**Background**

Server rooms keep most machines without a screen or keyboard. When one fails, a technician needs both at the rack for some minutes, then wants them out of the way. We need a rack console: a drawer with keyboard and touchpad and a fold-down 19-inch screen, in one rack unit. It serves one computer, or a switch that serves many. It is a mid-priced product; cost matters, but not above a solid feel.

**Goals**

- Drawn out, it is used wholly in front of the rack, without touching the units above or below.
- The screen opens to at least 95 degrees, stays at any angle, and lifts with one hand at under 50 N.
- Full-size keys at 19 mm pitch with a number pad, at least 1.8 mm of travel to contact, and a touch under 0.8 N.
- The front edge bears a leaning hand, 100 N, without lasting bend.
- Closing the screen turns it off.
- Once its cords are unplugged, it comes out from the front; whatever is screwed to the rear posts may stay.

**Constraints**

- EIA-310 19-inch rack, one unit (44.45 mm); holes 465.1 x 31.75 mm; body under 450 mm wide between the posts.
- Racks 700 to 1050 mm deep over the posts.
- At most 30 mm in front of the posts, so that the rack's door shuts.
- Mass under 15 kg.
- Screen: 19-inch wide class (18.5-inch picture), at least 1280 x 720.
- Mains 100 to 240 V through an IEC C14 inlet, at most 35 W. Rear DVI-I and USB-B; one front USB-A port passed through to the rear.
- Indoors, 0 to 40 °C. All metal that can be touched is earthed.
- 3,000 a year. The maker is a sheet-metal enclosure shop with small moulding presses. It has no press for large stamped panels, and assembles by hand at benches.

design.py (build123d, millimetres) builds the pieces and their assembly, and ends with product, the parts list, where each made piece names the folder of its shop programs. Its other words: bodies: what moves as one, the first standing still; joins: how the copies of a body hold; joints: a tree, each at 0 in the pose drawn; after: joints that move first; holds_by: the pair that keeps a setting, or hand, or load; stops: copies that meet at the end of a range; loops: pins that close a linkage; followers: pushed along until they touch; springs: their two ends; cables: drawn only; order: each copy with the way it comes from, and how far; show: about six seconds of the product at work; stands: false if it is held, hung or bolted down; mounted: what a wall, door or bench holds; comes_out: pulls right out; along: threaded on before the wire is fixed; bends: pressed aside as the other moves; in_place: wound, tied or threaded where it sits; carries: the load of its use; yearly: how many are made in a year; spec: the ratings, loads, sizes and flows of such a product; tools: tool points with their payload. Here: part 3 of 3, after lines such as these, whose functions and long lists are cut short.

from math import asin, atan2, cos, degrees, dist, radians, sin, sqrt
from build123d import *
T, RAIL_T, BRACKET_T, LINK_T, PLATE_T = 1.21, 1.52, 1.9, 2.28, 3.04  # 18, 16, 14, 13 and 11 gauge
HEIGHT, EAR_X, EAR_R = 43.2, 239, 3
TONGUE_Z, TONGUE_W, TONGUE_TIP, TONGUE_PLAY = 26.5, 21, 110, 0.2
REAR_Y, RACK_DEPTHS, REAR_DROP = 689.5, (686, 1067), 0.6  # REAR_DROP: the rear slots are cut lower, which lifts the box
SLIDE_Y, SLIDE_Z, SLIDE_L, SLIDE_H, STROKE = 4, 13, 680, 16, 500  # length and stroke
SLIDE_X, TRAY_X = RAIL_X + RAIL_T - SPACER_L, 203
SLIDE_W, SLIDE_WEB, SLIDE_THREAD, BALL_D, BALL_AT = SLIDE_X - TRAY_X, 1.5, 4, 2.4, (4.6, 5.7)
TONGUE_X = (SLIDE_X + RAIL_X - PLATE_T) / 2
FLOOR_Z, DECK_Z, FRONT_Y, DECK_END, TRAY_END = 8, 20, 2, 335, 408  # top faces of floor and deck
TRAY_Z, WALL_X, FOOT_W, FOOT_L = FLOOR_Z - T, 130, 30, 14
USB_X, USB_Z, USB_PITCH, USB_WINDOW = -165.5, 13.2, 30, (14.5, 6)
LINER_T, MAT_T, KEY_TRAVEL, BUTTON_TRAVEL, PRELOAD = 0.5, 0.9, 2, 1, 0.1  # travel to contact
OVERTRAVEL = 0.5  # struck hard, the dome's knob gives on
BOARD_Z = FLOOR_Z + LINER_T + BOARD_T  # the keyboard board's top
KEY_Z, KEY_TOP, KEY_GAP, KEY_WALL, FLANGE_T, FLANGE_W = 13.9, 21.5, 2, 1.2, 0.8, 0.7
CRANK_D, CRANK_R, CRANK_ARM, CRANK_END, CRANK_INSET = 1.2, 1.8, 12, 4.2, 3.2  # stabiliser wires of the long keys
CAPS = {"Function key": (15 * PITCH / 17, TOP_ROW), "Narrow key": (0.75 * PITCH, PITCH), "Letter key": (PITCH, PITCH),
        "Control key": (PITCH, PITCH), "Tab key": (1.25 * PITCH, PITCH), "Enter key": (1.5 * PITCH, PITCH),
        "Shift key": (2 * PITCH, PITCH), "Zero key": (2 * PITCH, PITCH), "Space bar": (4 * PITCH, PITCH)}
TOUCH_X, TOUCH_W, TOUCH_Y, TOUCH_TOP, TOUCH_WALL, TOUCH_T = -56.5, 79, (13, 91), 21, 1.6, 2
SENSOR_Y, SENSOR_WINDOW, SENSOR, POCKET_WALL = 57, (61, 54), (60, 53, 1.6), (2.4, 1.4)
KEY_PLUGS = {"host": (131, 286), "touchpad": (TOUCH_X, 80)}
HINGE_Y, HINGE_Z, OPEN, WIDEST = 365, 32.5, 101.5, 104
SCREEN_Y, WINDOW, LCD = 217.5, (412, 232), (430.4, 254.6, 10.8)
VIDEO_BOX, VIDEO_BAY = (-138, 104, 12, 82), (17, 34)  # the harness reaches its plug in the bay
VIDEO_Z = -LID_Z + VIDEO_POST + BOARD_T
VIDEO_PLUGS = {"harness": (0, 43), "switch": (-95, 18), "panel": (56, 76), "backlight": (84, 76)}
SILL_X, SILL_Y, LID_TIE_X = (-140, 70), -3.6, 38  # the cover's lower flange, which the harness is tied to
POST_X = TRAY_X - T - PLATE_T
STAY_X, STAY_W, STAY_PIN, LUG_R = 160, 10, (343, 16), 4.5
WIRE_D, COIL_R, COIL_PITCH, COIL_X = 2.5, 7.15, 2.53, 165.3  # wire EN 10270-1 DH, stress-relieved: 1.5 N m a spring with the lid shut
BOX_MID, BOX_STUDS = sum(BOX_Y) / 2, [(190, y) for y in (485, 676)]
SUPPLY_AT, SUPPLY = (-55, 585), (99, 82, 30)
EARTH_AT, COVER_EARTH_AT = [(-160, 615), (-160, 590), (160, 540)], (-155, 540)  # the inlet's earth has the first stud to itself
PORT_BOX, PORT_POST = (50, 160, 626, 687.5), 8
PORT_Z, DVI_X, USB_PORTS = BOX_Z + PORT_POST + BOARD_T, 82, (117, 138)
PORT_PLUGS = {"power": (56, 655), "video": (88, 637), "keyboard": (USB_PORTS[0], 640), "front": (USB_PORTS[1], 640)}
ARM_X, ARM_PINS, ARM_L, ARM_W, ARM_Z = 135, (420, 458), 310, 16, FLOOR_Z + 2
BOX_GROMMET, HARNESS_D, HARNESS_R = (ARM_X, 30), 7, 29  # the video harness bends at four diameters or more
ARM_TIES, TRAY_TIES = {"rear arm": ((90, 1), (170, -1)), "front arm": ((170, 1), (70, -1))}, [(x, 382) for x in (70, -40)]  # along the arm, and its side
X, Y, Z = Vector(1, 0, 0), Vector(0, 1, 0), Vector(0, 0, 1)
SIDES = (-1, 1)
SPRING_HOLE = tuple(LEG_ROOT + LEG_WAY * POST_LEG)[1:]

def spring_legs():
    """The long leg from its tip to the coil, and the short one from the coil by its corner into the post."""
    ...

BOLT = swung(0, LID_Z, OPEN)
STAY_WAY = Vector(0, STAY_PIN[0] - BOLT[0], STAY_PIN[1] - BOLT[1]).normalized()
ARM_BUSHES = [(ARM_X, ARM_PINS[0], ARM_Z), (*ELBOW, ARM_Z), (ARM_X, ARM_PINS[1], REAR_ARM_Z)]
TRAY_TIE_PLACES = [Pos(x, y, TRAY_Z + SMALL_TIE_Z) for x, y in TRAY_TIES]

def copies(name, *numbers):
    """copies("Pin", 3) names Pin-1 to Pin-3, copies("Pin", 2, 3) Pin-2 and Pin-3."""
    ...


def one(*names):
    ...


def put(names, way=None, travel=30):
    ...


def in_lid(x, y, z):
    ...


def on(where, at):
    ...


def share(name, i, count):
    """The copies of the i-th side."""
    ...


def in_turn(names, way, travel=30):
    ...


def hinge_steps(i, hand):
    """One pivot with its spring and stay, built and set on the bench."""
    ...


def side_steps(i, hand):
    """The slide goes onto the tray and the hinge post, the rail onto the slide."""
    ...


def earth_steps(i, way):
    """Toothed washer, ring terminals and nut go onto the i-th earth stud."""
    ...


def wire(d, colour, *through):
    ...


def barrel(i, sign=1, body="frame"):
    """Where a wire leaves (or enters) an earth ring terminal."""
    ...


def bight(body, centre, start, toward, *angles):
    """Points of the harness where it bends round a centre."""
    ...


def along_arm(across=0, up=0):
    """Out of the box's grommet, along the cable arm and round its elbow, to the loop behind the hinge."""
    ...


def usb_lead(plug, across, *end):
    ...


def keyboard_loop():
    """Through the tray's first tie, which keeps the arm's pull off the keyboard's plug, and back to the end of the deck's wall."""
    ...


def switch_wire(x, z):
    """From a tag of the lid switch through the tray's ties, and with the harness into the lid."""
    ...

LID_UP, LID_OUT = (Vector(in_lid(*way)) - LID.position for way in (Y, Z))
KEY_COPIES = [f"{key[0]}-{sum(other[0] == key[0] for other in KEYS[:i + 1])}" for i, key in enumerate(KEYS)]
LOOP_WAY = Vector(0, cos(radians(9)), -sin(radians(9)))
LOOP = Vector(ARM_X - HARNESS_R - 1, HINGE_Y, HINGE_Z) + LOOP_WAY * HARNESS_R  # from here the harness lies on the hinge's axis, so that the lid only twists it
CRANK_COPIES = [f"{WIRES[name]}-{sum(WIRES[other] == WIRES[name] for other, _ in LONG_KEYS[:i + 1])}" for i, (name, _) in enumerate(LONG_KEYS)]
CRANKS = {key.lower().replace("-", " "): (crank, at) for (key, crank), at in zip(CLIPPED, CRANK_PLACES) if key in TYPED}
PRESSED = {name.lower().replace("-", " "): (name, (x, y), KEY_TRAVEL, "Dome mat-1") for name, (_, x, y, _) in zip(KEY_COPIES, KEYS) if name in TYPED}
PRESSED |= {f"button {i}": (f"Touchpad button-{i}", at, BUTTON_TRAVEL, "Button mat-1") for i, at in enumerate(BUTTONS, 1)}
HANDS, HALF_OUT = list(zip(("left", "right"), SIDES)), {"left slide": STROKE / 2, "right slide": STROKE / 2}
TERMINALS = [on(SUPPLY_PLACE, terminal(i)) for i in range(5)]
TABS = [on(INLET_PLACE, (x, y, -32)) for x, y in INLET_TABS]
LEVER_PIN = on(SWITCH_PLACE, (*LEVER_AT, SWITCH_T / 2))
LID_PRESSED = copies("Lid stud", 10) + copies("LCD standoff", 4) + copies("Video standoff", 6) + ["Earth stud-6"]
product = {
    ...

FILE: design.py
    "joints": [
        *[{"name": f"{hand} slide", "type": "slide", "on": "frame", "moves": f"{hand} slide", "at": [s * (TRAY_X + SLIDE_W / 2), SLIDE_Y, SLIDE_Z],
           "axis": [0, -1, 0], "range": [0, STROKE / 2], "after": {"lid": -OPEN}} for hand, s in HANDS],
        {"name": "drawer", "type": "slide", "on": "left slide", "moves": "drawer", "at": [-TRAY_X, SLIDE_Y, SLIDE_Z], "axis": [0, -1, 0], "range": [0, STROKE / 2],
         "after": {"lid": -OPEN, **HALF_OUT}},
        {"name": "lid", "type": "hinge", "on": "drawer", "moves": "lid", "at": [0, HINGE_Y, HINGE_Z], "axis": [-1, 0, 0], "range": [-OPEN, WIDEST - OPEN],
         "holds_by": ["Friction washer-2", "Left hinge post-1"]},
        *[{"name": f"{hand} stay", "type": "hinge", "on": "lid", "moves": f"{hand} stay", "at": [s * STAY_X, *BOLT], "axis": [1, 0, 0]}
          for hand, s in HANDS],
        {"name": "switch lever", "type": "hinge", "on": "drawer", "moves": "switch lever", "at": LEVER_PIN, "axis": [0, 1, 0], "range": [0, 10.5]},
        {"name": "rear arm", "type": "hinge", "on": "frame", "moves": "rear arm", "at": ARM_BUSHES[2], "axis": [0, 0, 1]},
        {"name": "front arm", "type": "hinge", "on": "rear arm", "moves": "front arm", "at": ARM_BUSHES[1], "axis": [0, 0, 1]},
        *[{"name": f"{hand} bracket", "type": "slide", "on": "frame", "moves": f"{hand} bracket", "at": [s * (TONGUE_X + PLATE_T / 2), BOX_MID, TONGUE_Z],
           "axis": [0, 1, 0], "range": [0, RACK_DEPTHS[1] - RACK_DEPTHS[0]], "comes_out": True} for hand, s in HANDS],
        *[{"name": body, "type": "slide", "on": "drawer", "moves": body, "at": [*at, KEY_TOP], "axis": [0, 0, -1], "range": [0, travel + OVERTRAVEL],
           "holds_by": [mat, name]} for body, (name, at, travel, mat) in PRESSED.items()],
        *[{"name": f"{body} wire", "type": "hinge", "on": body, "moves": f"{body} wire", "at": list(at.position), "axis": [1, 0, 0]} for body, (_, at) in CRANKS.items()],
    ],
    "stops": [{"joint": "lid", "at": WIDEST - OPEN, "between": [f"{hand} lid bracket-1", f"{hand} hinge post-1"]} for hand in ("Left", "Right")],
    "loops": [{"between": ["front arm", "drawer"], "at": ARM_BUSHES[0], "axis": [0, 0, 1]},
              *[{"between": [f"{hand} stay", "drawer"], "type": "slot", "at": [s * STAY_X, *STAY_PIN], "axis": [1, 0, 0], "along": STAY_WAY}
                for hand, s in HANDS],
              *[{"between": ["drawer", f"{key} wire"], "type": "slot", "at": on(at, (CAPS[key[:-2].capitalize()][0] / 2, -CRANK_ARM, 0)),
                 "axis": [1, 0, 0], "along": [0, 1, 0]}
                for key, (_, at) in CRANKS.items()]],
    "springs": [{"copy": f"{hand.title()} balance spring-1", "from": ["lid", [s * COIL_X, *spring_legs()[0][0][1:]]], "to": ["drawer", [s * POST_X, *SPRING_HOLE]]}
                for hand, s in HANDS],
    "followers": [{"joint": "switch lever", "between": ["Lid switch lever-1", "Bezel-1"], "toward": -1}],
    "bends": [[mat, name] for name, _, _, mat in PRESSED.values()],
    "cables": [
        wire(2.2, "brown", ("frame", TABS[0], -Y), ("frame", TERMINALS[0], X)),
        wire(2.2, "blue", ("frame", TABS[1], -Y), ("frame", TERMINALS[1], X)),
        wire(2.2, "#9acd32", ("frame", TABS[2], -Y), barrel(0, -1)),
        wire(2.2, "#9acd32", barrel(1), ("frame", TERMINALS[2], X)),
        wire(2.2, "#9acd32", barrel(2), *[("frame", (COVER_EARTH_AT[0] + x, COVER_EARTH_AT[1] + y, 20), way) for x, y, way in ((0, -30, X), (25, 25, Y))],
             barrel(4, -1)),  # slack, so that the cover lifts off
        wire(2.2, "#9acd32", barrel(3), *along_arm(4.6), ("drawer", (ARM_X + 8, ARM_PINS[0] - 2, 24), -Y),
             barrel(5, -1, "drawer")),  # a bight over the arm's pivot stays slack with the drawer right out
        wire(2.2, "#9acd32", barrel(6, 1, "drawer"), ("drawer", (ARM_X + 6, HINGE_Y + 12, 24), Z - Y), ("lid", in_lid(ARM_X - 8, 12, 4), LID_UP),
             barrel(7, -1, "lid")),  # it crosses at the hinge's axis, and stays slack with the lid shut
        *[wire(2, colour, ("frame", TERMINALS[4 - i], -X), ("frame", (SUPPLY_AT[0] - 58 - 3 * i, SUPPLY_AT[1] - 30, 20), -Y),
               ("frame", (SUPPLY_AT[0], SUPPLY_AT[1] - 48 - 3 * i, 16), X), ("frame", (20 + 3 * i, PORT_BOX[2], 16), Y),
               ("frame", (PORT_PLUGS["power"][0], PORT_PLUGS["power"][1] + 2.5 - 5 * i, PORT_Z + 1), X)) for i, colour in enumerate(("red", "black"))],
        wire(HARNESS_D, "black", ("frame", (*PORT_PLUGS["video"], PORT_Z + 3.5), -Y), *along_arm(), *bight("drawer", LOOP, LOOP_WAY, X, 90, 135, 180),
             *[("lid", in_lid(x, SILL_Y + T + HARNESS_D / 2, 0), -X) for x in (SILL_X[1], LID_TIE_X)],
             *[("lid", in_lid(0, y, VIDEO_Z + HARNESS_D / 2), LID_UP) for y in (VIDEO_BAY[1], VIDEO_PLUGS["harness"][1])]),
        usb_lead("keyboard", 2.2, ("drawer", (ARM_X - 8, TRAY_END - 8, 15), -Y), *keyboard_loop(),
                 ("drawer", (WALL_X + 8, DECK_END - 10, 14), -Y), ("drawer", (*KEY_PLUGS["host"], BOARD_Z + 1), -Y)),
        usb_lead("front", -2.2, ("drawer", (ARM_X - 12, TRAY_END - 8, 12), -Y), *[("drawer", at.position, -X) for at in TRAY_TIE_PLACES],
                 ("drawer", (-WALL_X + 15, TRAY_TIES[1][1], 11), -X), ("drawer", (-WALL_X - 10, DECK_END, 13), -Y),
                 ("drawer", (7 - TRAY_X, 250, 11), -Y), ("drawer", (7 - TRAY_X, 90, 11), -Y), ("drawer", (USB_X, FRONT_Y + T + 30, USB_Z), -Y)),
        switch_wire(-8.3, -0.55), switch_wire(0, 0.55),
        *[wire(d, "white", ("lid", in_lid(*VIDEO_PLUGS[plug], VIDEO_Z + 1), LID_UP), ("lid", in_lid(VIDEO_PLUGS[plug][0], SCREEN_Y - LCD[1] / 2, VIDEO_Z + 1), LID_UP))
          for d, plug in ((3, "panel"), (2.5, "backlight"))],
        wire(2, "white", ("drawer", (*KEY_PLUGS["touchpad"], BOARD_Z + 1), -Y), ("drawer", (TOUCH_X, SENSOR_Y, TOUCH_TOP - TOUCH_T - SENSOR[2]), Z)),
    ],
    "order": [
        # The keyboard is built face down in a nest, so that the caps lie on their flanges until the tray is screwed on
        put(one("Key frame", "Touchpad frame")), put(KEY_COPIES + copies("Touchpad button", 2), -Z), put(CRANK_COPIES, -Z), put(one("Dome mat", "Button mat"), -Z),
        *in_turn(one("Keyboard board", "Liner"), -Z),
        {"group": "tray", "steps": [put(one("Tray")), put(["Earth stud-5", *copies("Tray nut", 3)], -Z), put(copies("Tray nut", 4, 6), X), put(copies("Tray nut", 7, 9), -X)]},
        put(["@tray"], -Z), put(copies("Keyboard screw", 14), -Z), put(one("Touchpad sensor"), Z),
        {"group": "deck", "steps": [
            put(one("Deck")), put(copies("Deck standoff", 6) + copies("Lock light pipe", 3), Z), put(one("Left palm pad", "Right palm pad"), Z),
            put(one("USB socket"), -Z), put(copies("USB screw", 2), -Y), put(one("Lid switch", "Lid switch lever"), Y), put(one("Switch plate"), -Y),
            put(copies("Switch screw", 2), Y)]},
        put(["@deck"], Z), put(copies("Deck front screw", 6), -Z), put(copies("Deck toothed washer", 3), Z), put(copies("Deck rear screw", 3), Z), *earth_steps(5, Z),
        hinge_steps(1, "Left"), hinge_steps(2, "Right"), *[{"put": [name], "path": [[0, 10, 0], [0, 0, 60]]} for name in ("@Left hinge", "@Right hinge")],
        *side_steps(1, "Left"), *side_steps(2, "Right"),
        {"group": "box", "steps": [
            put(one("Box")), put(copies("Port standoff", 4) + copies("Earth stud", 3), -Z),
            *[{"put": share("Box nut", i, 4), "path": [[0, 0, -8], [-30 * s, 0, 0], [0, 0, 50]]} for i, s in enumerate(SIDES, 1)],
            put(copies("Box nut", 9, 10), Y, 10), put(copies("Box nut", 11, 12), -Y, 10),
            put(one("Mains inlet"), Y, 40), put(copies("Inlet screw", 2), Y), put(one("Arm bracket"), -Y), put(copies("Arm bracket screw", 2), -Y),
            *earth_steps(1, Z), *earth_steps(2, Z), *earth_steps(3, Z), put(one("Power supply", "Terminal cover"), Z, 50), put(copies("Supply screw", 4), -Z),
            {"group": "ports", "steps": [put(one("Port board")), put(one("DVI socket"), Z)]}, {"put": ["@ports"], "path": [[0, -15, 0], [0, 0, 50]]},
            put(copies("Jack post", 2), Y), put(copies("Port screw", 4), Z, 50)]},
        put(["@box"], Z, 50), put(copies("Rail toothed washer", 4), Z, 50), put(copies("Rail nut", 4), Z, 50),
        put(copies("Box wing", 2), Z), put(copies("Box screw", 4), Z), put(one("Left rear bracket", "Right rear bracket"), Y, 590),
        {"group": "lid", "steps": [
            put(one("Lid cover")), put(LID_PRESSED, -LID_OUT), put(copies("Cover nut", 4), -LID_UP), put(copies("Cover nut", 5, 6), X), put(copies("Cover nut", 7, 8), -X),
            put(one("Handle"), LID_UP), put(copies("Handle toothed washer", 2), -LID_UP), put(copies("Handle screw", 2), -LID_UP), *earth_steps(6, LID_OUT),
            put(one("LCD", "Video board"), LID_OUT), put(copies("LCD screw", 4) + copies("Video screw", 6), LID_OUT), put(one("Key strip"), LID_OUT)]},
        {"put": ["@lid"], "path": [list(-10 * LID_OUT), list(120 * LID_UP)]}, put(copies("Lid nut", 10), LID_OUT),
        *in_turn(["Arm washer-1", "Arm washer-2", "Arm washer-4", "Rear cable arm-1", "Arm washer-3", "Front cable arm-1"], Z, 50),
        put(copies("Arm bush", 3), Z, 50), put(copies("Arm bolt", 3), -Z), put(copies("Arm wave washer", 3), Z, 50), put(copies("Arm washer", 5, 7), Z, 50),
        put(copies("Arm nut", 3), Z, 50),
        # Box and lid stay open until the harness is plugged in and tied
        put(one("Box grommet"), -Y, 10), {"put": copies("Harness tie", 4) + copies("Tray tie", 2) + one("Box tie", "Lid tie"), "in_place": "tied"},
        {"group": "box cover", "steps": [put(one("Box cover")), put(["Earth stud-4"], Z), put(copies("Box nut", 13, 14), -Y), *earth_steps(4, -Z)]},
        put(["@box cover"], Z), put(copies("Box screw", 5, 8), Z), put(copies("Rear wall screw", 2), Y),
        {"group": "bezel", "steps": [put(one("Bezel")), put(one("Screen tape"), -LID_OUT)]}, put(["@bezel"], LID_OUT, 60),
        put(copies("Bezel screw", 4), LID_UP), put(copies("Bezel screw", 5, 6), -X), put(copies("Bezel screw", 7, 8), X),
    ],
    "show": [{"move": {"lid": -OPEN}, "seconds": 1.2}, {"move": {**HALF_OUT, "drawer": STROKE / 2}, "seconds": 1.5},
             {"move": {"lid": WIDEST - OPEN}, "seconds": 1.5}, {"light": True, "seconds": 0.6},
             {"move": {"enter key 2": KEY_TRAVEL, "button 1": BUTTON_TRAVEL}, "seconds": 0.4}, {"move": {"enter key 2": 0, "button 1": 0}, "seconds": 0.4}],
    "carries": [{"on": one("Left palm pad", "Right palm pad"), "newtons": 100}],
    "stands": False,
    "mounted": one("Left rail", "Right rail"),
    "spec": {"size": [2 * EAR_X, None, None], "grams": 12600, "volts": 230, "watts": 30,
             "mates": [["Left rail-1", "rack 19 1U"], ["Mains inlet-1", "C14"]],
             "swap": {"pull": [0, -1, 0], "grip": "Handle-1", "tools": True}},
}
